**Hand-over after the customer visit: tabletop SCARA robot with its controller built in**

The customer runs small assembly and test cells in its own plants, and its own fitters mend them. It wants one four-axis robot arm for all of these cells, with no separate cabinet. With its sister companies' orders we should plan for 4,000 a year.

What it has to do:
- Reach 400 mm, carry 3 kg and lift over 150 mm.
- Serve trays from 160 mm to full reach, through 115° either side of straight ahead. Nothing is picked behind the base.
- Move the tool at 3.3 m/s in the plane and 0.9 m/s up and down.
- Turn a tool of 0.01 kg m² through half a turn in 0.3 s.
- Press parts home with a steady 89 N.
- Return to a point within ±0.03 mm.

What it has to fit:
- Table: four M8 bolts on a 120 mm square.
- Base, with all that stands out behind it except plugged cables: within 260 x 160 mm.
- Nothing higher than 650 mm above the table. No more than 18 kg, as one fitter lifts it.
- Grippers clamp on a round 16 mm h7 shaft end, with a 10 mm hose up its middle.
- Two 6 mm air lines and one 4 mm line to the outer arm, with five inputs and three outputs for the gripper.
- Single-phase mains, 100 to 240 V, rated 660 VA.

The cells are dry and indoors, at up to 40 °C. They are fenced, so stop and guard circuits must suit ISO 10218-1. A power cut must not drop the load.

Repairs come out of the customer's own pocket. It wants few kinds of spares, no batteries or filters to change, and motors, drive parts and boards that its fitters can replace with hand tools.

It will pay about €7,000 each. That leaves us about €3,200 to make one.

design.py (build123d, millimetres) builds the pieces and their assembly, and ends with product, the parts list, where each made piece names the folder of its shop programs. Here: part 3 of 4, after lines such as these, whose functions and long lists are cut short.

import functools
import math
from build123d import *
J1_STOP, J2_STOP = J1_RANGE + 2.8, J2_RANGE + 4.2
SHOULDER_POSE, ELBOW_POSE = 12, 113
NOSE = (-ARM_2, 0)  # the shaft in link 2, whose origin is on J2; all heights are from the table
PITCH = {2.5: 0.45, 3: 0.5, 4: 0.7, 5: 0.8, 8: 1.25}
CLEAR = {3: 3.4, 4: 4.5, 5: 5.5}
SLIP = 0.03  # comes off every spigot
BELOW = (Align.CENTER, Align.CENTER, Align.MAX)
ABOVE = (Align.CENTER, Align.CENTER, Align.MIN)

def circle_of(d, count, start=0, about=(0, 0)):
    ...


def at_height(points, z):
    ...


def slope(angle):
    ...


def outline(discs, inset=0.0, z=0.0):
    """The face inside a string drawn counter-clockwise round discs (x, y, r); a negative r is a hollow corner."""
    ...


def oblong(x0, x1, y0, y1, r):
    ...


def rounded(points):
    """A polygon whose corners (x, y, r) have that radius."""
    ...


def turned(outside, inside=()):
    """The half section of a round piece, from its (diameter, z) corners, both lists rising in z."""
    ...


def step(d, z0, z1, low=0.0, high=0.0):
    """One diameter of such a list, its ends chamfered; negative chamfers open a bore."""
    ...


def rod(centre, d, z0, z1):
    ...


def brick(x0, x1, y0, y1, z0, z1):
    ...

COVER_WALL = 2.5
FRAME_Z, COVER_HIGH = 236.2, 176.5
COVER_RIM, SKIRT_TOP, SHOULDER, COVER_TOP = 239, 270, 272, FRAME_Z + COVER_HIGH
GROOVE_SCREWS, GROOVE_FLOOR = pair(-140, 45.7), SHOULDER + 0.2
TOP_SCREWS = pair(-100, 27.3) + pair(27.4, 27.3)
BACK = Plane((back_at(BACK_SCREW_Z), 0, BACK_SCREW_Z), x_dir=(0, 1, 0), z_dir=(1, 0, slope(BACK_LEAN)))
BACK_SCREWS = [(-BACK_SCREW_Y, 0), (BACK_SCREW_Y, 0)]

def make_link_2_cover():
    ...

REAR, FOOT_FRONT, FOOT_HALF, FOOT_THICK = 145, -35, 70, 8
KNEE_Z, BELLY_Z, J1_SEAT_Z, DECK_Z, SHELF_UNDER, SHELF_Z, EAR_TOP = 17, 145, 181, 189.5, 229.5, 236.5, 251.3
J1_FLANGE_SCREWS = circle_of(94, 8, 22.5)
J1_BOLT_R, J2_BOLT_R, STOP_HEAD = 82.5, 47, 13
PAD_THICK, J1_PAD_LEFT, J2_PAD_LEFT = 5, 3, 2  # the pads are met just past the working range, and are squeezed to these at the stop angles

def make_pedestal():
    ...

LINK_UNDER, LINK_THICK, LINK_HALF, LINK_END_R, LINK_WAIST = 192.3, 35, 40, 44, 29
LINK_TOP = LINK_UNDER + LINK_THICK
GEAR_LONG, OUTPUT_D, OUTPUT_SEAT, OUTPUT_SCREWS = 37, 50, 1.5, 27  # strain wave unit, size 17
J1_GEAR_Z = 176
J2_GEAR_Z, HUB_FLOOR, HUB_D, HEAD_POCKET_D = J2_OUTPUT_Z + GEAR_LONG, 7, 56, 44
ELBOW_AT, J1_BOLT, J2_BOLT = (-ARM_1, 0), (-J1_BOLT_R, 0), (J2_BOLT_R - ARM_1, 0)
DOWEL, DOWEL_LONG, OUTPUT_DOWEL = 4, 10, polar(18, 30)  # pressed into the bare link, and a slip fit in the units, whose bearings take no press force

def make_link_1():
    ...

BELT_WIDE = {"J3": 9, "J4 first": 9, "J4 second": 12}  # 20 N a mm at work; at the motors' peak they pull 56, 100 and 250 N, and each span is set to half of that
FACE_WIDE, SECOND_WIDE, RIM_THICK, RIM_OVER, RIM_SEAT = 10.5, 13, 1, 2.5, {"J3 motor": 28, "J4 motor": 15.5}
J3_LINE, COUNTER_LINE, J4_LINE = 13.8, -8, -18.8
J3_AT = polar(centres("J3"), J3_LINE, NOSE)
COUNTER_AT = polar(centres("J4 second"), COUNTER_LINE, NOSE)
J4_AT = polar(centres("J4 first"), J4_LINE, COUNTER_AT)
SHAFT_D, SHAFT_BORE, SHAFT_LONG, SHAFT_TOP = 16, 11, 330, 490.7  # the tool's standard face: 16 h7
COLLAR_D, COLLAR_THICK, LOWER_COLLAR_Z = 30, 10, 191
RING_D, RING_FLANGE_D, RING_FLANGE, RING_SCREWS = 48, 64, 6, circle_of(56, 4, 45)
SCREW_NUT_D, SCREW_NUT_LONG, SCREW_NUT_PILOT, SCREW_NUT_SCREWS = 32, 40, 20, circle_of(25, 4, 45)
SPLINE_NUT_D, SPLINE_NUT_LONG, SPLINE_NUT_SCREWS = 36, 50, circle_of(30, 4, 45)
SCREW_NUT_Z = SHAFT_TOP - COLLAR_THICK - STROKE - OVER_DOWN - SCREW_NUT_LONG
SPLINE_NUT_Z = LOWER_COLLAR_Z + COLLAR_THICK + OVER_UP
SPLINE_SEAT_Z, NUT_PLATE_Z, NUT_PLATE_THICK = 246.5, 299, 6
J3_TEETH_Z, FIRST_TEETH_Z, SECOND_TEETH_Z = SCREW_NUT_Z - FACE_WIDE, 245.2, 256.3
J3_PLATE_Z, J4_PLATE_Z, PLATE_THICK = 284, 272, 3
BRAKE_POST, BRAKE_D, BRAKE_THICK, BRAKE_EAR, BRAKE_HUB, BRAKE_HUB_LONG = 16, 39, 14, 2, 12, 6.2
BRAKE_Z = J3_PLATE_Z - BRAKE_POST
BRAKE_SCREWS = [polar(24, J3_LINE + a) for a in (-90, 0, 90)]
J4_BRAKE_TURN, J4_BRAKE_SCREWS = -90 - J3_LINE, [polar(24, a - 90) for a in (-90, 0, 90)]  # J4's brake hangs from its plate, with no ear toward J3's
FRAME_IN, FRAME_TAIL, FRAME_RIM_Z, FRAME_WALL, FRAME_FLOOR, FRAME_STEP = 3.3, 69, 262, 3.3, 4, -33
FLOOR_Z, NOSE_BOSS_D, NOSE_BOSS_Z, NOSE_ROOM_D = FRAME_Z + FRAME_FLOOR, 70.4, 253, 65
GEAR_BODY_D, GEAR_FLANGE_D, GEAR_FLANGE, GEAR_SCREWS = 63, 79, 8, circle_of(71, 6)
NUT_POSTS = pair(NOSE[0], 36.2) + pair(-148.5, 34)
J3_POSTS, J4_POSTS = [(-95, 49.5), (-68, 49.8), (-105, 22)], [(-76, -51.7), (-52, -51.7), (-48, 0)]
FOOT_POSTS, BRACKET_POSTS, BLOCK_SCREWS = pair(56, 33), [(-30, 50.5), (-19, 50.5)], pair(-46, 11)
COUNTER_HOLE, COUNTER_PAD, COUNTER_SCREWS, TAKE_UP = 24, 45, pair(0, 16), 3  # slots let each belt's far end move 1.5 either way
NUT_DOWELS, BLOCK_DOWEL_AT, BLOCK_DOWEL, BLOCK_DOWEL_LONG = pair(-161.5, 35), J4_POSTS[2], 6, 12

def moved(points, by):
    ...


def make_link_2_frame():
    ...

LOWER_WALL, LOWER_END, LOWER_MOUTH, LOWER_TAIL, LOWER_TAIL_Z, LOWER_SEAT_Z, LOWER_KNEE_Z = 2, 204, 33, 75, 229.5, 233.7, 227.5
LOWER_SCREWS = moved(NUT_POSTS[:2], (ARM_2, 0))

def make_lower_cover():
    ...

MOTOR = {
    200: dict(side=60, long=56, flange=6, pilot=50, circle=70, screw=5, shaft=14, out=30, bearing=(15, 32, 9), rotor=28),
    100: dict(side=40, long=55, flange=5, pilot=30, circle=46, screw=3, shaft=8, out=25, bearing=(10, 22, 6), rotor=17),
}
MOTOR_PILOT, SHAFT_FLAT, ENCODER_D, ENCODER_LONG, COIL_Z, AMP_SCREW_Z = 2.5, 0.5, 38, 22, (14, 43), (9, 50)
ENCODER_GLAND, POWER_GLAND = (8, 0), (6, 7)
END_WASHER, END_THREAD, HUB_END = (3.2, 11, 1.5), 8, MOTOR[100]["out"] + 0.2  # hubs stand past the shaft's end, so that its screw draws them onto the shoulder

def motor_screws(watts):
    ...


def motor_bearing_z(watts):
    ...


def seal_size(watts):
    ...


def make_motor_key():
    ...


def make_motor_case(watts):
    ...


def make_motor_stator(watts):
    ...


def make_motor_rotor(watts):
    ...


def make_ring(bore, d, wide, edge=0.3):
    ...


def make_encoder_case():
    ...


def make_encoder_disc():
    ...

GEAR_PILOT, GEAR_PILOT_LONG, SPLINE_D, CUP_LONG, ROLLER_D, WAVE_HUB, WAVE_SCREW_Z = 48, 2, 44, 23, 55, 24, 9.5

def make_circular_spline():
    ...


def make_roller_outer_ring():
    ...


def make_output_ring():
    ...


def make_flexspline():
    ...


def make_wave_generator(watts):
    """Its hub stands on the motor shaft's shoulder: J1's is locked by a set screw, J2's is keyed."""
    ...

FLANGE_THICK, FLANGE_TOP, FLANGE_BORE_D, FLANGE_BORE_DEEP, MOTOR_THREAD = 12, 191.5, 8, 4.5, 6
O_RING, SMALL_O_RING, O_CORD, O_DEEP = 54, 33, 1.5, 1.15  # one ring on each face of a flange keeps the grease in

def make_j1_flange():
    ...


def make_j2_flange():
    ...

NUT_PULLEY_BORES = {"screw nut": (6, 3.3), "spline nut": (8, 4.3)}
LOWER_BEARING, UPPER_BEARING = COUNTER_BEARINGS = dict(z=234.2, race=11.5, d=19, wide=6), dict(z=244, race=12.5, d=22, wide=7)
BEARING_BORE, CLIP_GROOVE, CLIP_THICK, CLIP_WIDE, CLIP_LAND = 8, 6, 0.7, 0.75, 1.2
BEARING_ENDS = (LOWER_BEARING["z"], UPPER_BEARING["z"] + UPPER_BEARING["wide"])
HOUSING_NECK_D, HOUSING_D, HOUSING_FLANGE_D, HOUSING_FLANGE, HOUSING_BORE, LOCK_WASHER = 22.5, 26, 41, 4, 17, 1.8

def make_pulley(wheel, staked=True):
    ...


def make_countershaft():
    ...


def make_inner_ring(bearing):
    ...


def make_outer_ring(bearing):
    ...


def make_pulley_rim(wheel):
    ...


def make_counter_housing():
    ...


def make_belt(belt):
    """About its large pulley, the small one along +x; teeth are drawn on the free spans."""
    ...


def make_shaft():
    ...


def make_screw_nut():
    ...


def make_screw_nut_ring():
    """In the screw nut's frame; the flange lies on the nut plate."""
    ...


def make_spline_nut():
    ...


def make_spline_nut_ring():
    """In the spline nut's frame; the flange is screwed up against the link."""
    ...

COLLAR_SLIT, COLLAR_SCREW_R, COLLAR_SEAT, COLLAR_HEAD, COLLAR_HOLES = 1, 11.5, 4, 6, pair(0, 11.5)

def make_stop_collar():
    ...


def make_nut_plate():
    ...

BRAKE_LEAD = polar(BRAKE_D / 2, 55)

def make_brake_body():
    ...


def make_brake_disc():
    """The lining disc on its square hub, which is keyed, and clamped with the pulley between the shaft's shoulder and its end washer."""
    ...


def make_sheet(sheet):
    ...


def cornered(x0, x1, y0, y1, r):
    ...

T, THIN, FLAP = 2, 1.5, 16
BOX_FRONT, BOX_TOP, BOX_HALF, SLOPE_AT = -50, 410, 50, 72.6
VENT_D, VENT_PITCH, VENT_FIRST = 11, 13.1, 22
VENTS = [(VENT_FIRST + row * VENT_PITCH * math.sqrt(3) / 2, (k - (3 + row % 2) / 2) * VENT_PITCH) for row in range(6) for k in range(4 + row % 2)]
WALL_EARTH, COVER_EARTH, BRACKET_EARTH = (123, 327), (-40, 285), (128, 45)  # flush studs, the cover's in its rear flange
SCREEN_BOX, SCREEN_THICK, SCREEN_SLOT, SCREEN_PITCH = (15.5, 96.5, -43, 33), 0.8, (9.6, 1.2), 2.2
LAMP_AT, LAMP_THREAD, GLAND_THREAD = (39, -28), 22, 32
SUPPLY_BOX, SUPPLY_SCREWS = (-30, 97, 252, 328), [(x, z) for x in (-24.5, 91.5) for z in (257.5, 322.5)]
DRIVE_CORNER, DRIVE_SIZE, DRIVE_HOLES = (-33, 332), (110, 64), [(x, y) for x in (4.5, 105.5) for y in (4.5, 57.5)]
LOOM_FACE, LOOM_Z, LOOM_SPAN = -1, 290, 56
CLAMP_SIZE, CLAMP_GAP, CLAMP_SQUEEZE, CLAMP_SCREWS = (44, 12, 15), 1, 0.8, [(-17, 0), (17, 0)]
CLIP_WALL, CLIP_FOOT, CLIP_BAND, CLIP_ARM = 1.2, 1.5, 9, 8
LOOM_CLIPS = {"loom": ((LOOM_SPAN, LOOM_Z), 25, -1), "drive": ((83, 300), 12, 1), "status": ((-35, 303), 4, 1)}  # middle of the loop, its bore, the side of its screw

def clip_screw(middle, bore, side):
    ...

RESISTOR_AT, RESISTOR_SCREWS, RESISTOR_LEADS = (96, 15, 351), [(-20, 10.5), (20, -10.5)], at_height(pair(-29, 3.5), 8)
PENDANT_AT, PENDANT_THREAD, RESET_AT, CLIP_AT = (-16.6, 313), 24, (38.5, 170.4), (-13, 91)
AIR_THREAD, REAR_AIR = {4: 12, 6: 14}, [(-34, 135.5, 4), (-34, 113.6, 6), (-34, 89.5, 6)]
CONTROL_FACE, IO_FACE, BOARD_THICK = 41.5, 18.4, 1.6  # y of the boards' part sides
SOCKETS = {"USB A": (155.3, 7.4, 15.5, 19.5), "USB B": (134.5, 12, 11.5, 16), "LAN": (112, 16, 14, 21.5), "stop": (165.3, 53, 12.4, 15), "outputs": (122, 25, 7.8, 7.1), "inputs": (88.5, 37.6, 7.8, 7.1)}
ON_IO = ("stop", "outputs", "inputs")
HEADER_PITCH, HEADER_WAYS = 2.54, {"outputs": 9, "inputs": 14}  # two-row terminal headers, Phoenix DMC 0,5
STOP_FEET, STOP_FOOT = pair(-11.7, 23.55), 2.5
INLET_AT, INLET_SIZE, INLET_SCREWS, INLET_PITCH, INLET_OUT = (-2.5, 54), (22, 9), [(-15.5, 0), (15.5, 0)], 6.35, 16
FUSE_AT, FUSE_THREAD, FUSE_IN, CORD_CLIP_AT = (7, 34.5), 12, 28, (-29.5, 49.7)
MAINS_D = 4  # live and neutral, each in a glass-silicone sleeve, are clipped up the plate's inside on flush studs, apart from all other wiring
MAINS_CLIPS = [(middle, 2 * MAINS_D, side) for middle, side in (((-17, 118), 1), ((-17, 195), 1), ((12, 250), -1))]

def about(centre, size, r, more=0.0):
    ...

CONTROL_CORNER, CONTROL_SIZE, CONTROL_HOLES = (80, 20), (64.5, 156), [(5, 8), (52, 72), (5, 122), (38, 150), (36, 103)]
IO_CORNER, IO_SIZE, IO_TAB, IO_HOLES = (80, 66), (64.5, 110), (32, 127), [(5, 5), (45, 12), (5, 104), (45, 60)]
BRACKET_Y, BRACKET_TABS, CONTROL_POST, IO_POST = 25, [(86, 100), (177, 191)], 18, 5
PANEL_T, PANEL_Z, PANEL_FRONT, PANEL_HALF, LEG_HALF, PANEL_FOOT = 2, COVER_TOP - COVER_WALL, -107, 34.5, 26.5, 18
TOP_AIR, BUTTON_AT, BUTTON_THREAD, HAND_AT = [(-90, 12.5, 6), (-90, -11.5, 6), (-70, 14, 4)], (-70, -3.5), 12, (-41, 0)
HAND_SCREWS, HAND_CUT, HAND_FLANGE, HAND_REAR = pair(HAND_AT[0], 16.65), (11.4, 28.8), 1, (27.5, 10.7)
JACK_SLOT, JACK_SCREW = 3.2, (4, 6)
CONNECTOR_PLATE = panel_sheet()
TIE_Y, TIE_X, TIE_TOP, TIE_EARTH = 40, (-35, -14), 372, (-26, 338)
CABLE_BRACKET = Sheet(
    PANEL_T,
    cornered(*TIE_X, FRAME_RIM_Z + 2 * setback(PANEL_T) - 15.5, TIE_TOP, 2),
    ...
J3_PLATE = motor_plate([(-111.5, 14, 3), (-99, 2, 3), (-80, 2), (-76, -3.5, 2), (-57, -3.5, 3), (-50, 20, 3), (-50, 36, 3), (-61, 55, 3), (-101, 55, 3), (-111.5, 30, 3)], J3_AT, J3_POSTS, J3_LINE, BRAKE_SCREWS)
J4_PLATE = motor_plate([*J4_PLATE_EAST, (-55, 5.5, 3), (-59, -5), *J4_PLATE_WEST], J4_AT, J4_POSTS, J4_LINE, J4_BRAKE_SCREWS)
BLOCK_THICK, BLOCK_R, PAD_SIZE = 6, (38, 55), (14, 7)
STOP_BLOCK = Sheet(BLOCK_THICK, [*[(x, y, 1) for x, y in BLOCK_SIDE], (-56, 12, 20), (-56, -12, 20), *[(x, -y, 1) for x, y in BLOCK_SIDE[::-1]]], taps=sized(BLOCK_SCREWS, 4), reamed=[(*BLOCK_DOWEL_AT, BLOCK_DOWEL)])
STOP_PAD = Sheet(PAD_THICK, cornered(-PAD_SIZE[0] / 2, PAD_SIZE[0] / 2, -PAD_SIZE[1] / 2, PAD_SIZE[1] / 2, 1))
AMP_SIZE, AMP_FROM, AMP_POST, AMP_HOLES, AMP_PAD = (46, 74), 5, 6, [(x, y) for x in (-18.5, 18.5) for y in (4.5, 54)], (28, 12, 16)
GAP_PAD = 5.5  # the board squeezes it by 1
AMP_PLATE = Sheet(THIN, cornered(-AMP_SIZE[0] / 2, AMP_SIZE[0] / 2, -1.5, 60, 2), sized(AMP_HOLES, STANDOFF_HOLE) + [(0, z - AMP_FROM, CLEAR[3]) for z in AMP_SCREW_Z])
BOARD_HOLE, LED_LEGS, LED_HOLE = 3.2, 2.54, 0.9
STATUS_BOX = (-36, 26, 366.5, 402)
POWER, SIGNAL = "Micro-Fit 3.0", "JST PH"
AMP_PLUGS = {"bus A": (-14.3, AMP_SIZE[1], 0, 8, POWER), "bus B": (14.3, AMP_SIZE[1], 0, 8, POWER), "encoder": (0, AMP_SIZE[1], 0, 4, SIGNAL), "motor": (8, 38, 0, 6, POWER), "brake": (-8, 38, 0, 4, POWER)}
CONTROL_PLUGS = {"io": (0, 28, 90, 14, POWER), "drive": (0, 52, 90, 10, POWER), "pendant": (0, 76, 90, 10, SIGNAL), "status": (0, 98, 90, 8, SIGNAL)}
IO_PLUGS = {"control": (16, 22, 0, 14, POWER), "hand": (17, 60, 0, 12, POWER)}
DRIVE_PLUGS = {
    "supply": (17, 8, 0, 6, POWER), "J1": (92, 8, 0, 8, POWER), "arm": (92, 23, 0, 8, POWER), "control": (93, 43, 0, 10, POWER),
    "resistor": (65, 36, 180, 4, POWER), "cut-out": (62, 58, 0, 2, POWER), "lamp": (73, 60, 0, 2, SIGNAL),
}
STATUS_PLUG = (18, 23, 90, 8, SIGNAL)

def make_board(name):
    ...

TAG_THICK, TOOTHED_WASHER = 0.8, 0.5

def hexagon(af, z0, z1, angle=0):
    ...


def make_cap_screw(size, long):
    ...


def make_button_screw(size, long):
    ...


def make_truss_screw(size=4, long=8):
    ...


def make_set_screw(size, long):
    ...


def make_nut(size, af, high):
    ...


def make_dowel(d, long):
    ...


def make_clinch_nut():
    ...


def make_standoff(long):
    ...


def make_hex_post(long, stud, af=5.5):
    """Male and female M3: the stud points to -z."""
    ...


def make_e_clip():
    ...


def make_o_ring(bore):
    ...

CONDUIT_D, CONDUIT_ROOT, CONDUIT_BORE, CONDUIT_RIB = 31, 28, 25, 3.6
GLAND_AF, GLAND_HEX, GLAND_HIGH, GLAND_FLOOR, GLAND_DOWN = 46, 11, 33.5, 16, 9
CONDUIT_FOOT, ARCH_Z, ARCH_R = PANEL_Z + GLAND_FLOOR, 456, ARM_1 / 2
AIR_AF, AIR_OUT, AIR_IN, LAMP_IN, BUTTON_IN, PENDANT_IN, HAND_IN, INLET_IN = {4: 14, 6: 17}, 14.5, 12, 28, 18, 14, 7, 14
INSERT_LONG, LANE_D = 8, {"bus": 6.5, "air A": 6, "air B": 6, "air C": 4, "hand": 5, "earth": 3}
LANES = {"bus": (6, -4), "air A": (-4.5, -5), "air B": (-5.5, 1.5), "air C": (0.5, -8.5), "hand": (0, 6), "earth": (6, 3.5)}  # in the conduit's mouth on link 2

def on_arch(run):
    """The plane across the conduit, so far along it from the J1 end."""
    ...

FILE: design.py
@functools.cache
def make_conduit_swivel():
    """The sleeve that turns on the gland; its barb snaps into the conduit's second groove."""
    low, leg = GLAND_HEX + 1.5, ARCH_Z - CONDUIT_FOOT
    barb = GLAND_FLOOR + 1.3 * leg / round(leg / CONDUIT_RIB)
    inside = [*step(36.1, low, 13.9), *step(38.1, 13.9, GLAND_FLOOR - 0.9), *step(CONDUIT_BORE, GLAND_FLOOR - 0.9, GLAND_FLOOR), *step(CONDUIT_D, GLAND_FLOOR, barb)]
    inside += [(CONDUIT_D - 0.8, barb), (CONDUIT_D - 0.8, barb + 0.3), *step(CONDUIT_D, barb + 1.3, GLAND_HIGH, high=-0.5)]
    with BuildPart() as part:
        revolve(turned(step(GLAND_AF, low, GLAND_HIGH, high=3), inside), Axis.Z)
        with Locations((0, 0, low)), PolarLocations(GLAND_AF / 2, 16):
            Box(2, 4.5, GLAND_HIGH, align=ABOVE, mode=Mode.SUBTRACT)
    return part.part


@functools.cache
def make_air_fitting(tube):
    af, thread = AIR_AF[tube], AIR_THREAD[tube]
    with BuildPart() as part:
        add(hexagon(af, 0, 4.5, 0))
        revolve(turned([*step(tube + 4, -AIR_IN, -AIR_IN + 2), *step(thread, -AIR_IN + 2, 0, 0.5), *step(thread - 0.5, 0, 11.5, high=0.8), *step(tube + 2.5, 11.5, 13), *step(tube + 4.5, 13, AIR_OUT, high=0.4)]), Axis.Z)
        Hole(tube / 2)
    return part.part


@functools.cache
def make_lamp_body():
    with BuildPart() as part:
        revolve(turned([*step(19, -LAMP_IN, -11), *step(LAMP_THREAD, -11, 0, 0.6), *step(29, 0, 13.5, high=0.8)]), Axis.Z)
    return part.part


@functools.cache
def make_lamp_lens():
    with BuildPart() as part:
        with Locations((0, 0, 13.5)):
            Sphere(13, arc_size1=0, align=ABOVE)
            Sphere(11.5, arc_size1=0, align=ABOVE, mode=Mode.SUBTRACT)
    return part.part


@functools.cache
def make_button():
    with BuildPart() as part:
        revolve(turned([*step(10, -BUTTON_IN, -8), *step(BUTTON_THREAD, -8, 0, 0.5), *step(14, 0, 9, high=0.5), *step(12, 9, 12, high=0.6)]), Axis.Z)
    return part.part


@functools.cache
def make_pendant_socket():
    with BuildPart() as part:
        revolve(turned([*step(20, -PENDANT_IN, -T - 2), *step(29, -T - 2, -T), *step(PENDANT_THREAD, -T, 8), *step(23, 8, 16, high=0.5)]), Axis.Z)
        with Locations((0, 0, 16)):
            Hole(9.5, 3)
            with HexLocations(1.4, 5, 4):
                Hole(0.6, 7)
    return part.part


def d_shell(long, inset=0.0, z=0.0):
    return outline([(-long / 2 + 3.2, -1.9, 2), (long / 2 - 3.2, -1.9, 2), (long / 2 - 2, 1.9, 2), (-long / 2 + 2, 1.9, 2)], inset, z)


def d_contacts(ways):
    return [((k - (ways - 1) / 2) * 1.385, 1.42 * (-1) ** k) for k in range(ways)]


@functools.cache
def make_hand_socket():
    """The flange's front is z = 0; a threaded bush is riveted behind each of its ends."""
    with BuildPart() as part:
        extrude(outline(oblong(-19.6, 19.6, -6.25, 6.25, 1)), -HAND_FLANGE)
        extrude(d_shell(24.6), 6)
        extrude(outline(about((0, 0), HAND_REAR, 2.5)), PANEL_T - HAND_IN)
        add([rod((y, 0), 5, -4, 0) for _, y in HAND_SCREWS])
        with Locations(*at_height(d_contacts(15), 6)):
            Hole(0.55, 4)
        add([rod((y, 0), 3, -4, 0) for _, y in HAND_SCREWS], mode=Mode.SUBTRACT)
    return part.part


@functools.cache
def make_mains_inlet():
    """With the cord's plug in it, which leaves the cores 17 to turn in under the cover."""
    with BuildPart() as part:
        extrude(outline(oblong(-19, 19, -7, 7, 3)), 2.5)
        extrude(outline(about((0, 0), INLET_SIZE, 2)), -INLET_IN)
        extrude(outline(about((0, 0), INLET_SIZE, 1, -0.8)), INLET_OUT)
        add([brick(x - 0.9, x + 0.9, -2.5, 2.5, 2.5, INLET_OUT - 4) for x in (-INLET_SIZE[0] / 2, INLET_SIZE[0] / 2)])
        add([rod((k * INLET_PITCH, 0), 4.4, INLET_OUT - 6, INLET_OUT) for k in (-1, 0, 1)] + [rod(p, CLEAR[3], 0, 3) for p in INLET_SCREWS], mode=Mode.SUBTRACT)
    return part.part


@functools.cache
def make_fuse_holder():
    with BuildPart() as part:
        revolve(turned([*step(10, -FUSE_IN, -9), *step(FUSE_THREAD, -9, 0, 0.5), *step(15, 0, 3), *step(12, 3, 9, high=0.6)]), Axis.Z)
        add(brick(-4, 4, -0.6, 0.6, 7.5, 9), mode=Mode.SUBTRACT)
    return part.part


@functools.cache
def make_vent_screen():
    """In the slope's frame."""
    with BuildPart() as part:
        with BuildSketch():
            add(rounded(cornered(*SCREEN_BOX, 2)))
            with Locations(*VENTS), GridLocations(0, SCREEN_PITCH, 1, round(VENT_D / SCREEN_PITCH)):
                Rectangle(*SCREEN_SLOT, mode=Mode.SUBTRACT)
        extrude(amount=SCREEN_THICK)
    return part.part


# ---------------------------------------------------------------- bought: what is soldered to the boards; the board's face is z = 0
FLAT_LEAD, UPRIGHT_LEAD = {POWER: (0, 10, 4), SIGNAL: (0, 2, 2.4)}, {POWER: (0, 0, 19.5), SIGNAL: (0, 0, 8)}


def header_half(ways, series):
    return (1.5 * ways + 3.65) / 2 if series == POWER else ways + 1


@functools.cache
def make_plug(ways, series, upright):
    """A header with its keyed, latched plug."""
    half, end = header_half(ways, series), UPRIGHT_LEAD[series][2] if upright else FLAT_LEAD[series][1]
    with BuildPart() as part:
        if series == SIGNAL and upright:
            add([brick(-half, half, -2.8, 1.7, 0, 6), brick(0.2 - half, half - 0.2, -2.6, 1.5, 6, end)])
        elif series == SIGNAL:
            add([brick(-half, half, -7.6, 0, 0, 4.8), brick(0.2 - half, half - 0.2, 0, end, 0.3, 4.6)])
        elif upright:
            add([brick(-half, half, -3.7, 3.7, 0, 9.9), brick(1.4 - half, half - 1.4, -3.4, 3.4, 9.9, end), brick(-1.7, 1.7, 3.4, 5.4, 6, 17)])
        else:
            add([brick(-half, half, -9.9, 0, 0, 7.4), brick(1.4 - half, half - 1.4, 0, end, 0.6, 7.4), brick(-1.7, 1.7, -4, 7, 7.4, 9.2)])
    return part.part


@functools.cache
def make_socket(name):
    """Its face is at x = 0, flush with the rear plate."""
    _, wide, high, deep = SOCKETS[name]
    with BuildPart() as part:
        add(brick(-deep, 0, -wide / 2, wide / 2, 0, high))
        face = Plane((0, 0, high / 2), x_dir=(0, 1, 0), z_dir=(1, 0, 0))
        if name == "stop":
            extrude(face.location * d_shell(38.4), 5)
            with Locations(face.offset(5)), Locations(*d_contacts(25)):
                Hole(0.55, 4)
            with Locations(face), Locations(*[(y, 0) for _, y in STOP_FEET]):
                Hole(1.3, 4)
            with Locations(*at_height(STOP_FEET, STOP_FOOT)):
                Box(14, 7, high, align=ABOVE, mode=Mode.SUBTRACT)
                Hole(BOARD_HOLE / 2)
        elif name in ON_IO:
            with Locations(face), GridLocations(HEADER_PITCH, 3.2, HEADER_WAYS[name], 2):
                Box(1.9, 2.4, 4.5, align=BELOW, mode=Mode.SUBTRACT)
        else:
            with Locations(face):
                Box(wide - 1.6 - 2.4 * (name == "LAN"), high - 1.6 - 2.4 * (name == "LAN"), 9, align=BELOW, mode=Mode.SUBTRACT)
                if name != "LAN":
                    with Locations((0, 0, -1)):
                        Box(*((1.8, 11) if name == "USB A" else (5.6, 3.2)), 9, align=BELOW)
    return part.part


@functools.cache
def make_reset_switch():
    with BuildPart() as part:
        add([brick(-8.5, -2.5, -3.5, 3.5, 0, 6.5), Solid.make_cylinder(1.75, 2.5, Plane((-2.5, 0, CONTROL_FACE - RESET_AT[0]), z_dir=(1, 0, 0)))])
    return part.part


@functools.cache
def make_led():
    with BuildPart() as part:
        revolve(turned([*step(3.8, 0, 1), *step(3, 1, 3.7), (2.4, 4.6), (0.6, 5.16)]), Axis.Z)
        with Locations((-LED_LEGS / 2, 0), (LED_LEGS / 2, 0)):
            Box(0.5, 0.5, 4, align=BELOW)
    return part.part


SUPPLY_HIGH, SUPPLY_MAINS, SUPPLY_OUT = 35, (91, 288), (-24, 300)
CAGE_END, CAGE_HIGH, CAGE_THICK, CAGE_SLOT, CAGE_PITCH = 14, 38.5, 0.6, 2, 4.5


@functools.cache
def make_supply():
    """A supply of 127 x 76 on its aluminium base, with a shrouded plug at each end, in the far wall's coordinates."""
    x0, x1, z0, z1 = SUPPLY_BOX
    with BuildPart() as part:
        add(brick(x0, x1, z0, z1, 0, 3))
        add([brick(x0 + 15, x1 - 15, z0 + 4, z0 + 10, 3, SUPPLY_HIGH), brick(x0 + 15, x1 - 15, z1 - 10, z1 - 4, 3, SUPPLY_HIGH)])
        add([brick(-8, 26, 270, 310, 3, 31), rod((44, 276), 25, 3, 33), rod((44, 304), 22, 3, 33), brick(61, 80, 264, 286, 3, 27), brick(62, 79, 293, 316, 3, 22)])
        add([brick(x - 4, x + 4, z - 10, z + 10, 3, 20) for x, z in (SUPPLY_MAINS, SUPPLY_OUT)])
        add([rod(p, CLEAR[3], 0, 3) for p in SUPPLY_SCREWS], mode=Mode.SUBTRACT)
    return part.part


@functools.cache
def make_supply_cage():
    """The supply's slotted steel cover, earthed through its base; only the two plugs lie outside it."""
    x0, x1, z0, z1 = SUPPLY_BOX
    long, wide = x1 - x0 - 2 * CAGE_END, z1 - z0
    with BuildPart() as part:
        with Locations(((x0 + x1) / 2, (z0 + z1) / 2, 3)):
            Box(long, wide, CAGE_HIGH - 3, align=ABOVE)
            Box(long - 2 * CAGE_THICK, wide - 2 * CAGE_THICK, CAGE_HIGH - 3 - CAGE_THICK, align=ABOVE, mode=Mode.SUBTRACT)
            with Locations((0, 0, 3)), GridLocations(CAGE_PITCH, 0, int(long / CAGE_PITCH) - 1, 1):
                Box(CAGE_SLOT, wide, CAGE_HIGH - 9, align=ABOVE, mode=Mode.SUBTRACT)
    return part.part


@functools.cache
def make_resistor():
    with BuildPart() as part:
        add([brick(-25, 25, -7, 7, 0, 16), *[brick(x - 5, x + 5, y - 4, y + 4, 0, 2) for x, y in RESISTOR_SCREWS]])
        add([brick(-25, 25, y - 0.7, y + 0.7, 13, 16) for y in (-4, 0, 4)] + [rod(p, CLEAR[3], 0, 3) for p in RESISTOR_SCREWS], mode=Mode.SUBTRACT)
        add([Solid.make_cylinder(2.5, 4, Plane(p, z_dir=(1, 0, 0))) for p in RESISTOR_LEADS])
    return part.part


@functools.cache
def make_gap_pad():
    with BuildPart() as part:
        Box(*AMP_PAD[:2], GAP_PAD, align=ABOVE)
    return part.part


# ---------------------------------------------------------------- where things stand
FLIP = Rot(180, 0, 0)
L1 = Rot(0, 0, SHOULDER_POSE)
L2 = L1 * Pos(*ELBOW_AT) * Rot(0, 0, ELBOW_POSE)
QUILL = L2 * Pos(*NOSE)

GEARS = [Pos(0, 0, J1_GEAR_Z), L2 * Pos(0, 0, J2_GEAR_Z) * FLIP]
OUTPUTS = [L1 * Pos(0, 0, J1_GEAR_Z), L1 * Pos(*ELBOW_AT, J2_GEAR_Z) * FLIP]
MOTORS = [gear * Pos(0, 0, -FLANGE_THICK) * FLIP for gear in GEARS]
MOTORS += [L2 * Pos(*J3_AT, J3_PLATE_Z + PLATE_THICK), L2 * Pos(*J4_AT, J4_PLATE_Z + PLATE_THICK) * Rot(0, 0, 180)]
WATTS = [200, 100, 100, 100]
COUNTER = L2 * Pos(*COUNTER_AT)
J3_PULLEY, J4_PULLEY = L2 * Pos(*J3_AT, J3_TEETH_Z), L2 * Pos(*J4_AT, FIRST_TEETH_Z) * Rot(0, 0, 180)
BRAKE, J4_BRAKE = L2 * Pos(*J3_AT, BRAKE_Z), L2 * Pos(*J4_AT, J4_PLATE_Z)
BRAKES = [BRAKE, J4_BRAKE * Rot(0, 0, J4_BRAKE_TURN)]
COLLARS = [QUILL * Pos(0, 0, SHAFT_TOP - COLLAR_THICK), QUILL * Pos(0, 0, LOWER_COLLAR_Z + COLLAR_THICK) * FLIP]


def facing_rear(x, z=0):
    """x along y, y upward, z toward the rear."""
    return Plane((x, 0, z), x_dir=(0, 1, 0), z_dir=(1, 0, 0)).location


def facing_viewer(y, corner=(0, 0)):
    """x along x, y upward, z toward -y."""
    return Plane((corner[0], y, corner[1]), x_dir=(1, 0, 0), z_dir=(0, -1, 0)).location


AMPS = [motor * facing_rear(MOTOR[watts]["side"] / 2, AMP_FROM) for motor, watts in zip(MOTORS, WATTS)]
AMP_BOARDS = [amp * Pos(0, 0, AMP_POST) for amp in AMPS]
STANDOFF = 6
BAND = Plane((BOX_FRONT, 0, 0), x_dir=(0, 0, 1), z_dir=(1, 0, 0)).location
FAR, NEAR, PLATE = facing_viewer(BOX_HALF), facing_viewer(-BOX_HALF), facing_rear(REAR + T)
CONTROL, IO = facing_viewer(CONTROL_FACE + BOARD_THICK, CONTROL_CORNER), facing_viewer(IO_FACE + BOARD_THICK, IO_CORNER)
DRIVE, STATUS, SUPPLY = facing_viewer(BOX_HALF - STANDOFF, DRIVE_CORNER), facing_rear(BOX_FRONT + STANDOFF, STATUS_BOX[2]), facing_viewer(BOX_HALF - STANDOFF)
ROOF, PANEL = Pos(0, 0, BOX_TOP), L2 * Pos(0, 0, PANEL_Z)
GLANDS = [ROOF, PANEL]
AIR = [(PLATE * Pos(y, z) * Rot(0, 0, 30), d, T) for y, z, d in REAR_AIR] + [(PANEL * Pos(x, y), d, PANEL_T) for x, y, d in TOP_AIR]
TIE = L2 * facing_viewer(TIE_Y + PANEL_T)
LOOM_PLATE, PLATE_INSIDE, RESISTOR = facing_viewer(LOOM_FACE), facing_rear(REAR), Pos(*RESISTOR_AT) * facing_rear(0)
CLAMP, CLAMP_Y = LOOM_PLATE * Pos(0, LOOM_Z), LOOM_FACE - CLAMP_SIZE[2]
LOOM_CLIP_AT = {name: LOOM_PLATE * Pos(*clip_screw(*clip)) * Rot(0, 0, -90 * clip[2]) for name, clip in LOOM_CLIPS.items()}
MAINS_CLIP_AT = [PLATE_INSIDE * Pos(*clip_screw(*clip)) * FLIP * Rot(0, 0, -90 * clip[2]) for clip in MAINS_CLIPS]
# each earth stud, its sheet's thickness, and the ways its terminals point
EARTHS = [(facing_viewer(BRACKET_Y, BRACKET_EARTH), THIN, (225, 180)), (FAR * Pos(*WALL_EARTH), T, (-95, 180, -60)), (facing_rear(REAR) * Pos(*COVER_EARTH) * FLIP, T, (90,)), (TIE * Pos(*TIE_EARTH), PANEL_T, (90,))]
EARTH_TAGS = [stud * Pos(0, 0, t + k * TAG_THICK) * Rot(0, 0, angle) for stud, t, angles in EARTHS for k, angle in enumerate(angles)]
EARTH_WASHERS = [stud * Pos(0, 0, t + len(angles) * TAG_THICK) for stud, t, angles in EARTHS]
SHAFT_ENDS = [motor * Pos(0, 0, -HUB_END) * FLIP for motor in MOTORS[1:]]


def spread(frame, points, z=0.0, turn=Location()):
    return [frame * Pos(x, y, z) * turn for x, y in points]


def plug_at(board, plug):
    return board * Pos(*plug[:2], BOARD_THICK) * Rot(0, 0, plug[2])


def plugged(board, plug, upright):
    return plug_at(board, plug) * make_plug(*plug[3:], upright)


def socket_at(z, face):
    return facing_viewer(face, (REAR + T, z))


def pad_at(frame, angle, side, r, z, left):
    """A pad whose back lies so far from the stop screw's head when that stands at the angle."""
    return frame * Rot(0, 0, side * angle) * Pos(r, -side * (STOP_HEAD / 2 + left), z) * Rot(-side * 90, 0, 0)


def world(frame, x=0.0, y=0.0, z=0.0):
    return (frame * Pos(x, y, z)).position


def way(frame, x, y, z):
    return [round(v, 5) for v in world(frame, x, y, z) - world(frame)]


# ---------------------------------------------------------------- harness
BEND = 3.3  # bend radius, in diameters
NECK = {"bus down": (105, 3), "control": (112, 3), "pendant": (119, 2), "status": (109, 11), "earth": (122, 14)}
NECK_SHIFT = 7  # the loom's way aside, from its S into the neck


def laid(body, d, corners):
    """A cable's points along a line of corners, each rounded."""
    corners = [Vector(c) for c in corners]
    ways = [(b - a).normalized() for a, b in zip(corners, corners[1:])]
    stations = [(corners[0], ways[0])]
    for corner, before, after in zip(corners[1:], ways, ways[1:]):
        back = BEND * d * slope(before.get_angle(after) / 2)
        stations += [(corner - before * back, before), (corner + after * back, after)]
    stations.append((corners[-1], ways[-1]))
    kept = [s for k, s in enumerate(stations) if k in (0, len(stations) - 1) or min((s[0] - stations[n][0]).length for n in (k - 1, -1)) > 1.5]
    return [[body, [round(v, 2) for v in p], [round(v, 4) for v in w]] for p, w in kept]


def cable(d, finish, body, corners, frame=Location()):
    return {"d": d, "finish": finish, "through": laid(body, d, [world(frame, *c) for c in corners])}


def lead_end(board, plug, upright, frame=Location()):
    return tuple(world(frame.inverse() * plug_at(board, plug), *(UPRIGHT_LEAD if upright else FLAT_LEAD)[plug[4]]))


def neck(name, *heights):
    return [(*NECK[name], z) for z in heights]


def clipped(name, aside, *heights):
    (x, _), bore, _ = LOOM_CLIPS[name]
    return [(x + aside, LOOM_FACE - CLIP_WALL - bore / 2, z) for z in heights]


def lane(name, leg, z, aside=0):
    """A line's place in the loom's S: leg 0 comes down through the clamp, 1 rises through the clip, 2 falls to the neck."""
    x, y, _ = world(L1 * Rot(0, 180, 0) * Rot(0, 0, ELBOW_POSE), *LANES[name])
    return (leg * LOOM_SPAN + (-1) ** leg * x, CLAMP_Y + y + aside, z)


def bow(name, leg):
    """The half circle from that leg to the one before it."""
    sign = (-1) ** leg
    a, b = (Vector(lane(name, k, LOOM_Z + sign * CLAMP_SIZE[1] / 2)) for k in (leg, leg - 1))
    turns = [Pos((a + b) / 2) * Rot(0, -sign * angle, 0) for angle in (0, 45, 90, 135, 180)]
    return [["base", [round(v, 2) for v in world(turn, (a - b).length / 2)], way(turn, 0, 0, sign)] for turn in turns]


def from_pedestal(name, *corners):
    """Up through the neck and over the S's upper bow."""
    rise = [lane(name, 2, z, aside) for z, aside in ((205, NECK_SHIFT), (248, NECK_SHIFT), (280, 0), (LOOM_Z, 0))]
    return laid("base", LANE_D[name], [*corners, *rise]) + bow(name, 2)


def from_housing(name, z, *corners):
    """Down into the clip from the height z."""
    return laid("base", LANE_D[name], [*corners, lane(name, 1, z), lane(name, 1, LOOM_Z)])


def over_the_arch(name, finish, to_clip, drop, in_link):
    """From the clip round to the clamp, up through the conduit, and down into link 2."""
    d, (x, y, _), leg = LANE_D[name], world(Rot(0, 0, ELBOW_POSE), *LANES[name]), ARCH_Z - CONDUIT_FOOT
    arch = [L1 * on_arch(leg + math.pi * ARCH_R * k / 8) for k in range(9)]
    rise = [lane(name, 0, z, aside) for z, aside in ((LOOM_Z, 0), (LOOM_Z + 25, 0), (BOX_TOP - 22, -CLAMP_Y), (BOX_TOP, -CLAMP_Y))]
    through = to_clip + bow(name, 1) + laid("base", d, rise)
    through += [["conduit", [round(v, 2) for v in world(p, -x, y)], way(p, 0, 0, 1)] for p in arch]
    through += laid("link 2", d, [world(L2, *c) for c in [(*LANES[name], PANEL_Z), (*LANES[name], drop), *in_link]])
    return {"d": d, "finish": finish, "through": through}


def up_the_plate(side):
    """A sleeved mains lead's way through its clips."""
    return [(REAR - MAINS_D - CLIP_WALL, y + side * MAINS_D / 2, z + end * CLIP_BAND - side) for (y, z), _, _ in MAINS_CLIPS for end in (-1, 1)]


def toward(point, x=0, y=0, z=0):
    return (point[0] + x, point[1] + y, point[2] + z)


def harness():
    black, grey, green = "black rubber", "grey plastic", "green plastic"
    cables = []
    for motor, watts, body in zip(MOTORS, WATTS, ["base", "link 2", "link 2", "link 2"]):
        board, top = motor * facing_rear(MOTOR[watts]["side"] / 2 + AMP_POST, AMP_FROM), MOTOR[watts]["long"] + ENCODER_LONG + 2
        a, b = lead_end(board, AMP_PLUGS["motor"], False, motor), lead_end(board, AMP_PLUGS["encoder"], False, motor)
        d = 4.5 if watts == 200 else 3.5
        cables.append(cable(d, "orange plastic", body, [a, toward(a, z=1.2 * d), toward(a, 2 * d, 0, 4.2 * d), toward(a, 2 * d, 0, 50), (*POWER_GLAND, a[2] + 50), (*POWER_GLAND, top)], motor))
        cables.append(cable(3, black, body, [b, toward(b, z=19), (*ENCODER_GLAND, b[2] + 19), (*ENCODER_GLAND, top)], motor))
    (j1a, _), (j2a, j2b), (j3a, j3b), (_, j4b) = [[lead_end(board, AMP_PLUGS[n], False, L2 if k else Location()) for n in ("bus A", "bus B")] for k, board in enumerate(AMP_BOARDS)]
    control = {n: lead_end(CONTROL, p, False) for n, p in CONTROL_PLUGS.items()}
    io, drive = ({n: lead_end(board, p, True) for n, p in plugs.items()} for board, plugs in ((IO, IO_PLUGS), (DRIVE, DRIVE_PLUGS)))
    brake, status = lead_end(AMP_BOARDS[2], AMP_PLUGS["brake"], False, L2), lead_end(STATUS, STATUS_PLUG, True)
    inlet, fuse, pendant = (REAR + T - INLET_IN, *INLET_AT), (REAR + T - FUSE_IN, *FUSE_AT), (REAR + T - PENDANT_IN, *PENDANT_AT)
    mains, out = tuple(world(SUPPLY, SUPPLY_MAINS[0] + 4, SUPPLY_MAINS[1], 13)), tuple(world(SUPPLY, *SUPPLY_OUT, 20))
    def at_tag(k, *runs): return [tuple(world(EARTH_TAGS[k], 15 + run, 0, 2)) for run in runs]
    link_tag = tuple(world(L2.inverse(), *at_tag(6, 0)[0]))
    lamp, (resistor, cut_out) = (*LAMP_AT, BOX_TOP - LAMP_IN), (tuple(world(RESISTOR, *p)) for p in RESISTOR_LEADS)
    neutral, live = toward(inlet, y=-INLET_PITCH), toward(inlet, y=INLET_PITCH)
    j4_coil = tuple(world(L2.inverse() * BRAKES[1], *BRAKE_LEAD, -8))
    coil, button, hand = (*moved([BRAKE_LEAD], J3_AT)[0], BRAKE_Z - 8), (*BUTTON_AT, PANEL_Z - BUTTON_IN), (*HAND_AT, PANEL_Z - HAND_IN)
    cables += [
        cable(2.5, "brown plastic", "base", [live, toward(live, -25), toward(fuse, -11, 0, 1.5), toward(fuse, z=1.5)]),
        cable(MAINS_D, "brown plastic", "base", [toward(fuse, z=-1.5), toward(fuse, -14, 0, -1.5), (106, -20, 33), (132, -22, 50), *up_the_plate(-1), (139, 26, 291), toward(mains, 14, 0, 3), toward(mains, z=3)]),
        cable(MAINS_D, "blue plastic", "base", [neutral, toward(neutral, -17), (126, -14, 88), *up_the_plate(1), (136, 28, 285), toward(mains, 14, 0, -3), toward(mains, z=-3)]),
        cable(3, green, "base", [inlet, toward(inlet, -38), (86, -2, 28), (95, 16, 14), *at_tag(0, 12, 0)]),
        cable(3, green, "base", [*at_tag(1, 0, 19), (88, -2, 60), (120, -2, 76), (124, -1, 104), (124, -1, 190), *neck("earth", 215, 255), *at_tag(2, 12, 0)]),
        cable(3, green, "base", [*at_tag(4, 0, 11), (134, 12, 305), (132, -16, 255), *at_tag(5, 15, 0)]),
        cable(6, "red plastic", "base", [out, toward(out, -1, -20), toward(drive["supply"], -4, -20), drive["supply"]]),
        cable(6.5, black, "base", [drive["J1"], toward(drive["J1"], y=-24), *clipped("drive", -2.6, 320, 286), *neck("bus down", 250, 200), (74, 5, 160), toward(j1a, 43, -17, -22), toward(j1a, z=-22), j1a]),
        cable(5, grey, "base", [drive["control"], toward(drive["control"], y=-17), *clipped("drive", 3.3, 330, 289), *neck("control", 254, 178), (70, 15, 163), (43, 37.5, 135), toward(control["drive"], -27), control["drive"]]),
        cable(4, grey, "base", [status, toward(status, 16), *clipped("status", 0, 325, 245), (78, -4, 245), (94, 3, 246), *neck("status", 246, 174), (76, 16, 152), (58, 39.1, 142), toward(control["status"], -16), control["status"]]),
        cable(5, grey, "base", [pendant, toward(pendant, -17), (117, 8, 292), *neck("pendant", 257, 178), (72, 14, 138), (52, 33, 127), toward(control["pendant"], -26), control["pendant"]]),
        cable(5.5, grey, "base", [control["io"], toward(control["io"], -24), (57, -8, 34), (96, -27, 50), toward(io["control"], y=-25), io["control"]]),
        *[cable(2, colour, "base", [toward(lamp, x), toward(lamp, x, 0, -10), toward(lamp, x, 22, -10), toward(drive["lamp"], x, -20), toward(drive["lamp"], x)]) for x, colour in ((-1.1, "red plastic"), (1.1, black))],
        cable(4, "white plastic", "base", [resistor, toward(resistor, y=-14), (32, -26, 358), toward(drive["resistor"], y=-15), drive["resistor"]]),
        cable(3, "white plastic", "base", [cut_out, toward(cut_out, y=-11), (44, -23, 363), (22, -6, 374), toward(drive["cut-out"], y=-12), drive["cut-out"]]),
        over_the_arch("bus", black, from_housing("bus", drive["arm"][2], drive["arm"]), 391, [toward(j2a, z=14), j2a]),
        over_the_arch("hand", grey, from_pedestal("hand", io["hand"], toward(io["hand"], y=-21), (108, -12, 165)), 374, [toward(hand, z=-17.2), hand]),
        over_the_arch("earth", green, from_housing("earth", 337, *at_tag(3, 0, 10), (98, -13, 332), (72, -23, 338)), 384, [toward(link_tag, z=31), link_tag]),
        cable(6.5, black, "link 2", [j2b, toward(j2b, z=24), (-8, 32, 396), toward(j3b, z=20), j3b], L2),
        cable(6.5, black, "link 2", [j3a, toward(j3a, z=22), (-52, -25, 398), toward(j4b, z=21), j4b], L2),
        cable(2.5, grey, "link 2", [brake, toward(brake, z=9), toward(brake, 18, 0, 9), toward(brake, 18, 0, -40), (-42, 40, 284), toward(coil, 24), coil], L2),
        cable(2.5, grey, "link 2", [toward(brake, 3, -3), toward(brake, 3, -3, 9), toward(brake, 21, -3, 9), toward(brake, 21, -3, -40), toward(j4_coil, 22, 0, 26), toward(j4_coil, 22), j4_coil], L2),
        cable(2.5, grey, "link 2", [toward(brake, y=-2.5), toward(brake, 0, -2.5, 9), toward(brake, 0, -19.5, 9), toward(brake, 0, -19.5, 28), toward(button, z=-24), button], L2),
    ]
    rear, top = [(REAR + T - AIR_IN, y, z) for y, z, _ in REAR_AIR], [(x, y, PANEL_Z - AIR_IN) for x, y, _ in TOP_AIR]
    cables += [
        over_the_arch("air A", "white plastic", from_pedestal("air A", rear[2], toward(rear[2], -29), (105.5, -34, 150)), 383, [toward(top[1], z=-21), top[1]]),
        over_the_arch("air B", "blue plastic", from_pedestal("air B", rear[1], toward(rear[1], -21), (113, -34, 160)), 378, [(-39, -11, 374), toward(top[0], z=-22), top[0]]),
        over_the_arch("air C", "blue plastic", from_pedestal("air C", rear[0], toward(rear[0], -14), (116, -24, 156), (103, -14, 178)), 384, [(-52, -16, 385), toward(top[2], z=-13.5), top[2]]),
    ]
    return cables


def each(name, last, first=1):
    return [f"{name}-{k}" for k in range(first, last + 1)]


def one(*names, number=1):
    return [f"{name}-{number}" for name in names]


def put(copies, direction=None, travel=30):
    step = {"put": [copies] if isinstance(copies, str) else copies}
    return {**step, "from": list(direction), "travel": travel} if direction else step


def lead(copies, *moves):
    return {**put(copies), "path": [list(move) for move in moves]}


def group(name, *steps):
    return {"group": name, "steps": list(steps)}


def made(folder, material, finish, **more):
    return {"folder": folder, "material": material, "finish": finish, **more}


def bought(name, finish, material, grams, threads=(), **more):
    return {"bought": name, "finish": finish, "material": material, "grams": grams, **({"threads": list(threads)} if threads else {}), **more}


def thread(male, d, start, end, pitch=None):
    return {"male": male, "d": d, "pitch": pitch or PITCH[d], "from": list(start), "to": list(end)}


def tapped(size, points, z0, z1):
    return [thread(False, size, (*p, z0), (*p, z1)) for p in points]


def panel_nut(d, pitch, high, finish="nickel", material="brass", grams=3):
    return bought(f"lock nut M{d}x{pitch}", finish, material, grams, [thread(False, d, (0, 0, 0), (0, 0, high), pitch)])


if __name__ == "__main__":
    cap, button, truss, clinch = make_cap_screw, make_button_screw, make_truss_screw(), make_clinch_nut()
    level, radial = Location(), Rot(0, 90, 0)
    on_board = BOARD_THICK
    assembly = Compound(children=[
        level * make_pedestal(),  # Pedestal-1
        L1 * make_link_1(),  # Link 1-1
        L2 * make_link_2_frame(),  # Link 2 frame-1
        L2 * make_link_2_cover(),  # Link 2 cover-1
        QUILL * make_lower_cover(),  # Lower cover-1
        # J1 and J2
        GEARS[0] * make_j1_flange(),  # J1 flange-1
        GEARS[1] * make_j2_flange(),  # J2 flange-1
        *[g * make_circular_spline() for g in GEARS],  # Circular spline
        *[g * make_roller_outer_ring() for g in GEARS],  # Crossed roller outer ring
        *[g * Pos(0, 0, 32) * make_ring(OUTPUT_D - SLIP, 57, 3) for g in GEARS],  # Output lip seal
        *[g * make_output_ring() for g in OUTPUTS],  # Crossed roller output ring
        *[g * make_flexspline() for g in OUTPUTS],  # Flexspline
        GEARS[0] * make_wave_generator(200),  # J1 wave generator-1
        GEARS[1] * make_wave_generator(100),  # J2 wave generator-1
        GEARS[0] * Pos(MOTOR[200]["shaft"] / 2 - SHAFT_FLAT + 5, 0, WAVE_SCREW_Z) * radial * make_set_screw(4, 5),  # J1 set screw-1
        *[g * Pos(0, 0, -O_DEEP / 2) * make_o_ring(O_RING) for g in (*GEARS, MOTORS[0])],  # O-ring
        MOTORS[1] * Pos(0, 0, -O_DEEP / 2) * make_o_ring(SMALL_O_RING),  # Small O-ring-1
        *[p * cap(4, 16) for p in spread(GEARS[0], GEAR_SCREWS, GEAR_FLANGE)],  # J1 gear screw
        *[p * cap(4, 30) for p in spread(GEARS[1], GEAR_SCREWS, -FLANGE_THICK, FLIP)],  # J2 gear screw
        *[p * cap(4, 12) for p in spread(level, J1_FLANGE_SCREWS, FLANGE_TOP - FLANGE_BORE_DEEP)],  # J1 flange screw
        *[p * cap(5, 16) for g in OUTPUTS for p in spread(g, circle_of(OUTPUT_SCREWS, 6), GEAR_LONG + HUB_FLOOR)],  # Link screw
        *[g * Pos(*OUTPUT_DOWEL, GEAR_LONG - DOWEL_LONG / 2) * make_dowel(DOWEL, DOWEL_LONG) for g in OUTPUTS],  # Link dowel
        *[p * cap(8, 16) for p in (L1 * Pos(*J1_BOLT, LINK_UNDER - 1.4) * FLIP, L1 * Pos(*J2_BOLT, LINK_TOP))],  # Stop screw
        L1 * Pos(*J1_BOLT, LINK_UNDER - 1.4) * make_ring(8.4, STOP_HEAD, 1.4, 0),  # Stop washer-1
        *[pad_at(level, 180 - J1_STOP, side, J1_BOLT_R + 1, DECK_Z - 5.5, J1_PAD_LEFT) * make_sheet(STOP_PAD) for side in (-1, 1)],  # Stop pad
        *[pad_at(L2 * Rot(0, 0, 180), 180 - J2_STOP, side, J2_BOLT_R, FRAME_Z - 3.6, J2_PAD_LEFT) * make_sheet(STOP_PAD) for side in (-1, 1)],  # Stop pad
        L2 * Pos(0, 0, FRAME_Z - BLOCK_THICK) * make_sheet(STOP_BLOCK),  # Stop block-1
        *[p * cap(4, 10) for p in spread(L2, BLOCK_SCREWS, FLOOR_Z)],  # Stop block screw
        L2 * Pos(*BLOCK_DOWEL_AT, FRAME_Z - BLOCK_THICK) * make_dowel(BLOCK_DOWEL, BLOCK_DOWEL_LONG),  # Stop block dowel-1
        # motors
        MOTORS[0] * make_motor_case(200),  # Large motor case-1
        MOTORS[0] * make_motor_stator(200),  # Large motor stator-1
        MOTORS[0] * make_motor_rotor(200),  # Large motor rotor-1
        *[MOTORS[0] * Pos(0, 0, z) * make_ring(*MOTOR[200]["bearing"]) for z in motor_bearing_z(200)],  # Large motor bearing
        MOTORS[0] * Pos(0, 0, MOTOR[200]["long"]) * make_encoder_case(),  # Large motor encoder-1
        MOTORS[0] * Pos(0, 0, MOTOR[200]["long"]) * make_encoder_disc(),  # Large motor code disc-1
        MOTORS[0] * Pos(0, 0, -MOTOR_PILOT) * make_ring(*seal_size(200)),  # Large motor seal-1
        *[m * make_motor_case(100) for m in MOTORS[1:]],  # Small motor case
        *[m * make_motor_stator(100) for m in MOTORS[1:]],  # Small motor stator
        *[m * make_motor_rotor(100) for m in MOTORS[1:]],  # Small motor rotor
        *[m * Pos(0, 0, z) * make_ring(*MOTOR[100]["bearing"]) for m in MOTORS[1:] for z in motor_bearing_z(100)],  # Small motor bearing
        *[m * Pos(0, 0, MOTOR[100]["long"]) * make_encoder_case() for m in MOTORS[1:]],  # Small motor encoder
        *[m * Pos(0, 0, MOTOR[100]["long"]) * make_encoder_disc() for m in MOTORS[1:]],  # Small motor code disc
        *[m * Pos(0, 0, -MOTOR_PILOT) * make_ring(*seal_size(100)) for m in MOTORS[1:]],  # Small motor seal
        *[m * make_motor_key() for m in MOTORS[1:]],  # Small motor key
        *[p * make_ring(*END_WASHER, 0) for p in SHAFT_ENDS],  # Shaft end washer
        *[p * Pos(0, 0, END_WASHER[2]) * button(3, 8) for p in SHAFT_ENDS],  # Shaft end screw
        *[p * cap(5, 16) for p in spread(MOTORS[0], motor_screws(200), MOTOR[200]["flange"])],  # J1 motor screw
        *[p * cap(3, 10) for p in spread(MOTORS[1], motor_screws(100), MOTOR[100]["flange"])],  # J2 motor screw
        *[p * cap(3, 8) for m in MOTORS[2:] for p in spread(m, motor_screws(100), MOTOR[100]["flange"])],  # Belt motor screw
        # amplifiers
        *[a * make_sheet(AMP_PLATE) for a in AMPS],  # Amplifier plate
        *[p * make_standoff(AMP_POST) for a in AMPS for p in spread(a, AMP_HOLES)],  # Amplifier standoff
        *[a * Pos(0, z - AMP_FROM, THIN) * button(3, 6) for a in AMPS for z in AMP_SCREW_Z],  # Amplifier plate screw
        *[a * Pos(0, AMP_PAD[2], THIN) * make_gap_pad() for a in AMPS],  # Thermal pad
        *[b * make_board("amplifier") for b in AMP_BOARDS],  # Amplifier board
        *[p * button(3, 5) for b in AMP_BOARDS for p in spread(b, AMP_HOLES, on_board)],  # Amplifier screw
        *[plugged(b, AMP_PLUGS[n], False) for b in AMP_BOARDS for n in ("bus A", "bus B")],  # Bus plug
        *[plugged(b, AMP_PLUGS["motor"], False) for b in AMP_BOARDS],  # Motor plug
        *[plugged(b, AMP_PLUGS["encoder"], False) for b in AMP_BOARDS],  # Encoder plug
        *[plugged(b, AMP_PLUGS["brake"], False) for b in AMP_BOARDS],  # Brake plug
        # J3 and J4
        QUILL * Pos(0, 0, SHAFT_TOP - SHAFT_LONG) * make_shaft(),  # Screw spline shaft-1
        *[c * make_stop_collar() for c in COLLARS],  # Stop collar
        *[c * Pos(-COLLAR_SCREW_R, COLLAR_SEAT, COLLAR_THICK / 2) * Rot(-90, 0, 0) * cap(3, 10) for c in COLLARS],  # Collar screw
        QUILL * Pos(0, 0, SCREW_NUT_Z) * make_screw_nut(),  # Screw nut-1
        QUILL * Pos(0, 0, SCREW_NUT_Z) * make_screw_nut_ring(),  # Screw nut bearing ring-1
        QUILL * Pos(0, 0, SPLINE_NUT_Z) * make_spline_nut(),  # Spline nut-1
        QUILL * Pos(0, 0, SPLINE_NUT_Z) * make_spline_nut_ring(),  # Spline nut bearing ring-1
        *[p * cap(4, 12) for p in spread(QUILL, RING_SCREWS, SPLINE_SEAT_Z - RING_FLANGE, FLIP) + spread(QUILL, RING_SCREWS, NUT_PLATE_Z + NUT_PLATE_THICK + RING_FLANGE)],  # Nut ring screw
        QUILL * Pos(0, 0, NUT_PLATE_Z) * make_nut_plate(),  # Screw nut plate-1
        *[p * cap(4, 14) for p in spread(L2, NUT_POSTS, NUT_PLATE_Z + NUT_PLATE_THICK)],  # Nut plate screw
        *[p * make_dowel(DOWEL, DOWEL_LONG) for p in spread(L2, NUT_DOWELS, NUT_PLATE_Z - DOWEL_LONG / 2)],  # Nut plate dowel
        QUILL * Pos(0, 0, J3_TEETH_Z) * make_pulley("screw nut"),  # Screw nut pulley-1
        *[p * cap(3, 12) for p in spread(QUILL, SCREW_NUT_SCREWS, J3_TEETH_Z + NUT_PULLEY_BORES["screw nut"][1], FLIP)],  # Screw pulley screw
        QUILL * Pos(0, 0, SECOND_TEETH_Z) * make_pulley("spline nut"),  # Spline nut pulley-1
        *[p * cap(4, 14) for p in spread(QUILL, SPLINE_NUT_SCREWS, SECOND_TEETH_Z + SECOND_WIDE - NUT_PULLEY_BORES["spline nut"][1])],  # Spline pulley screw
        J3_PULLEY * make_pulley("J3 motor"),  # J3 motor pulley-1
        J4_PULLEY * make_pulley("J4 motor"),  # J4 motor pulley-1
        *[J3_PULLEY * Pos(0, 0, z) * make_pulley_rim("J3 motor") for z in (-RIM_THICK, FACE_WIDE)],  # Large pulley flange
        *[J4_PULLEY * Pos(0, 0, z) * make_pulley_rim("J4 motor") for z in (-RIM_THICK, FACE_WIDE)],  # Small pulley flange
        COUNTER * Pos(0, 0, SECOND_TEETH_Z) * make_countershaft(),  # Countershaft-1
        COUNTER * Pos(0, 0, SECOND_TEETH_Z) * make_pulley("counter pinion"),  # Countershaft pinion-1
        COUNTER * Pos(0, 0, FIRST_TEETH_Z) * make_pulley("counter wheel"),  # Countershaft pulley-1
        COUNTER * Pos(0, 0, FLOOR_Z) * make_counter_housing(),  # Countershaft housing-1
        COUNTER * Pos(0, 0, UPPER_BEARING["z"]) * make_inner_ring(UPPER_BEARING),  # Countershaft bearing inner ring-1
        COUNTER * Pos(0, 0, UPPER_BEARING["z"]) * make_outer_ring(UPPER_BEARING),  # Countershaft bearing outer ring-1
        COUNTER * Pos(0, 0, LOWER_BEARING["z"]) * make_inner_ring(LOWER_BEARING),  # Countershaft tail bearing inner ring-1
        COUNTER * Pos(0, 0, LOWER_BEARING["z"]) * make_outer_ring(LOWER_BEARING),  # Countershaft tail bearing outer ring-1
        COUNTER * Pos(0, 0, BEARING_ENDS[0] - CLIP_THICK) * make_e_clip(),  # Countershaft clip-1
        *[p * button(4, 10) for p in spread(COUNTER, COUNTER_SCREWS, FRAME_Z - LOCK_WASHER, FLIP)],  # Countershaft screw
        *[p * make_ring(4.4, 9, LOCK_WASHER, 0) for p in spread(COUNTER, COUNTER_SCREWS, FRAME_Z, FLIP)],  # Lock washer
        L2 * Pos(0, 0, J3_PLATE_Z) * make_sheet(J3_PLATE),  # J3 motor plate-1
        L2 * Pos(0, 0, J4_PLATE_Z) * make_sheet(J4_PLATE),  # J4 motor plate-1
        *[p * cap(4, 12) for p in spread(L2, J3_POSTS, J3_PLATE_Z + PLATE_THICK + 0.8) + spread(L2, J4_POSTS, J4_PLATE_Z + PLATE_THICK + 0.8)],  # Motor plate screw
        *[p * make_ring(4.3, 9, 0.8, 0) for p in spread(L2, J3_POSTS, J3_PLATE_Z + PLATE_THICK) + spread(L2, J4_POSTS, J4_PLATE_Z + PLATE_THICK)],  # Washer
        QUILL * Pos(0, 0, J3_TEETH_Z + (FACE_WIDE - BELT_WIDE["J3"]) / 2) * Rot(0, 0, J3_LINE) * make_belt("J3"),  # J3 belt-1
        COUNTER * Pos(0, 0, FIRST_TEETH_Z + (FACE_WIDE - BELT_WIDE["J4 first"]) / 2) * Rot(0, 0, J4_LINE) * make_belt("J4 first"),  # J4 first belt-1
        QUILL * Pos(0, 0, SECOND_TEETH_Z + (SECOND_WIDE - BELT_WIDE["J4 second"]) / 2) * Rot(0, 0, COUNTER_LINE) * make_belt("J4 second"),  # J4 second belt-1
        *[b * make_brake_body() for b in BRAKES],  # Brake coil

        *[b * make_brake_disc() for b in (BRAKE, J4_BRAKE * Rot(0, 0, 180))],  # Brake disc
        *[p * make_hex_post(BRAKE_POST, 4) for p in spread(BRAKE, BRAKE_SCREWS, BRAKE_POST, FLIP)],  # Brake post
        *[p * cap(3, 8) for b in BRAKES for p in spread(b, BRAKE_SCREWS, -BRAKE_EAR, FLIP)],  # Brake screw
        # link 2: plates, covers and fittings
        L2 * Pos(0, 0, PANEL_Z - PANEL_T) * make_sheet(CONNECTOR_PLATE),  # Connector plate-1
        TIE * make_sheet(CABLE_BRACKET),  # Cable bracket-1
        *[p * cap(4, 10) for p in spread(L2, FOOT_POSTS + BRACKET_POSTS, FRAME_RIM_Z + PANEL_T)],  # Bracket screw
        *[p * cap(4, 10) for p in spread(L2, GROOVE_SCREWS, GROOVE_FLOOR)],  # Cover screw
        *[p * button(4, 8) for p in spread(L2, TOP_SCREWS, COVER_TOP) + spread(L2 * BACK.location, BACK_SCREWS)],  # Cover top screw
        *[p * clinch for p in spread(PANEL, TOP_SCREWS, -PANEL_T, FLIP) + spread(L2 * BACK.location, BACK_SCREWS, -COVER_WALL - PANEL_T, FLIP)],  # Panel clinch nut
        *[p * cap(3, 8) for p in spread(QUILL, LOWER_SCREWS, LOWER_SEAT_Z, FLIP)],  # Lower cover screw
        PANEL * Pos(*BUTTON_AT) * make_button(),  # Brake release button-1
        PANEL * Pos(*BUTTON_AT, -PANEL_T) * FLIP * make_nut(BUTTON_THREAD, 14, 3),  # Small lock nut-1
        PANEL * Pos(*HAND_AT, -PANEL_T) * Rot(0, 0, 90) * make_hand_socket(),  # Hand socket-1
        *[p * make_hex_post(*JACK_SCREW, 5) for p in spread(PANEL, HAND_SCREWS)],  # Jack screw
        *[p * make_air_fitting(4) for p, d, t in AIR if d == 4],  # Small air fitting
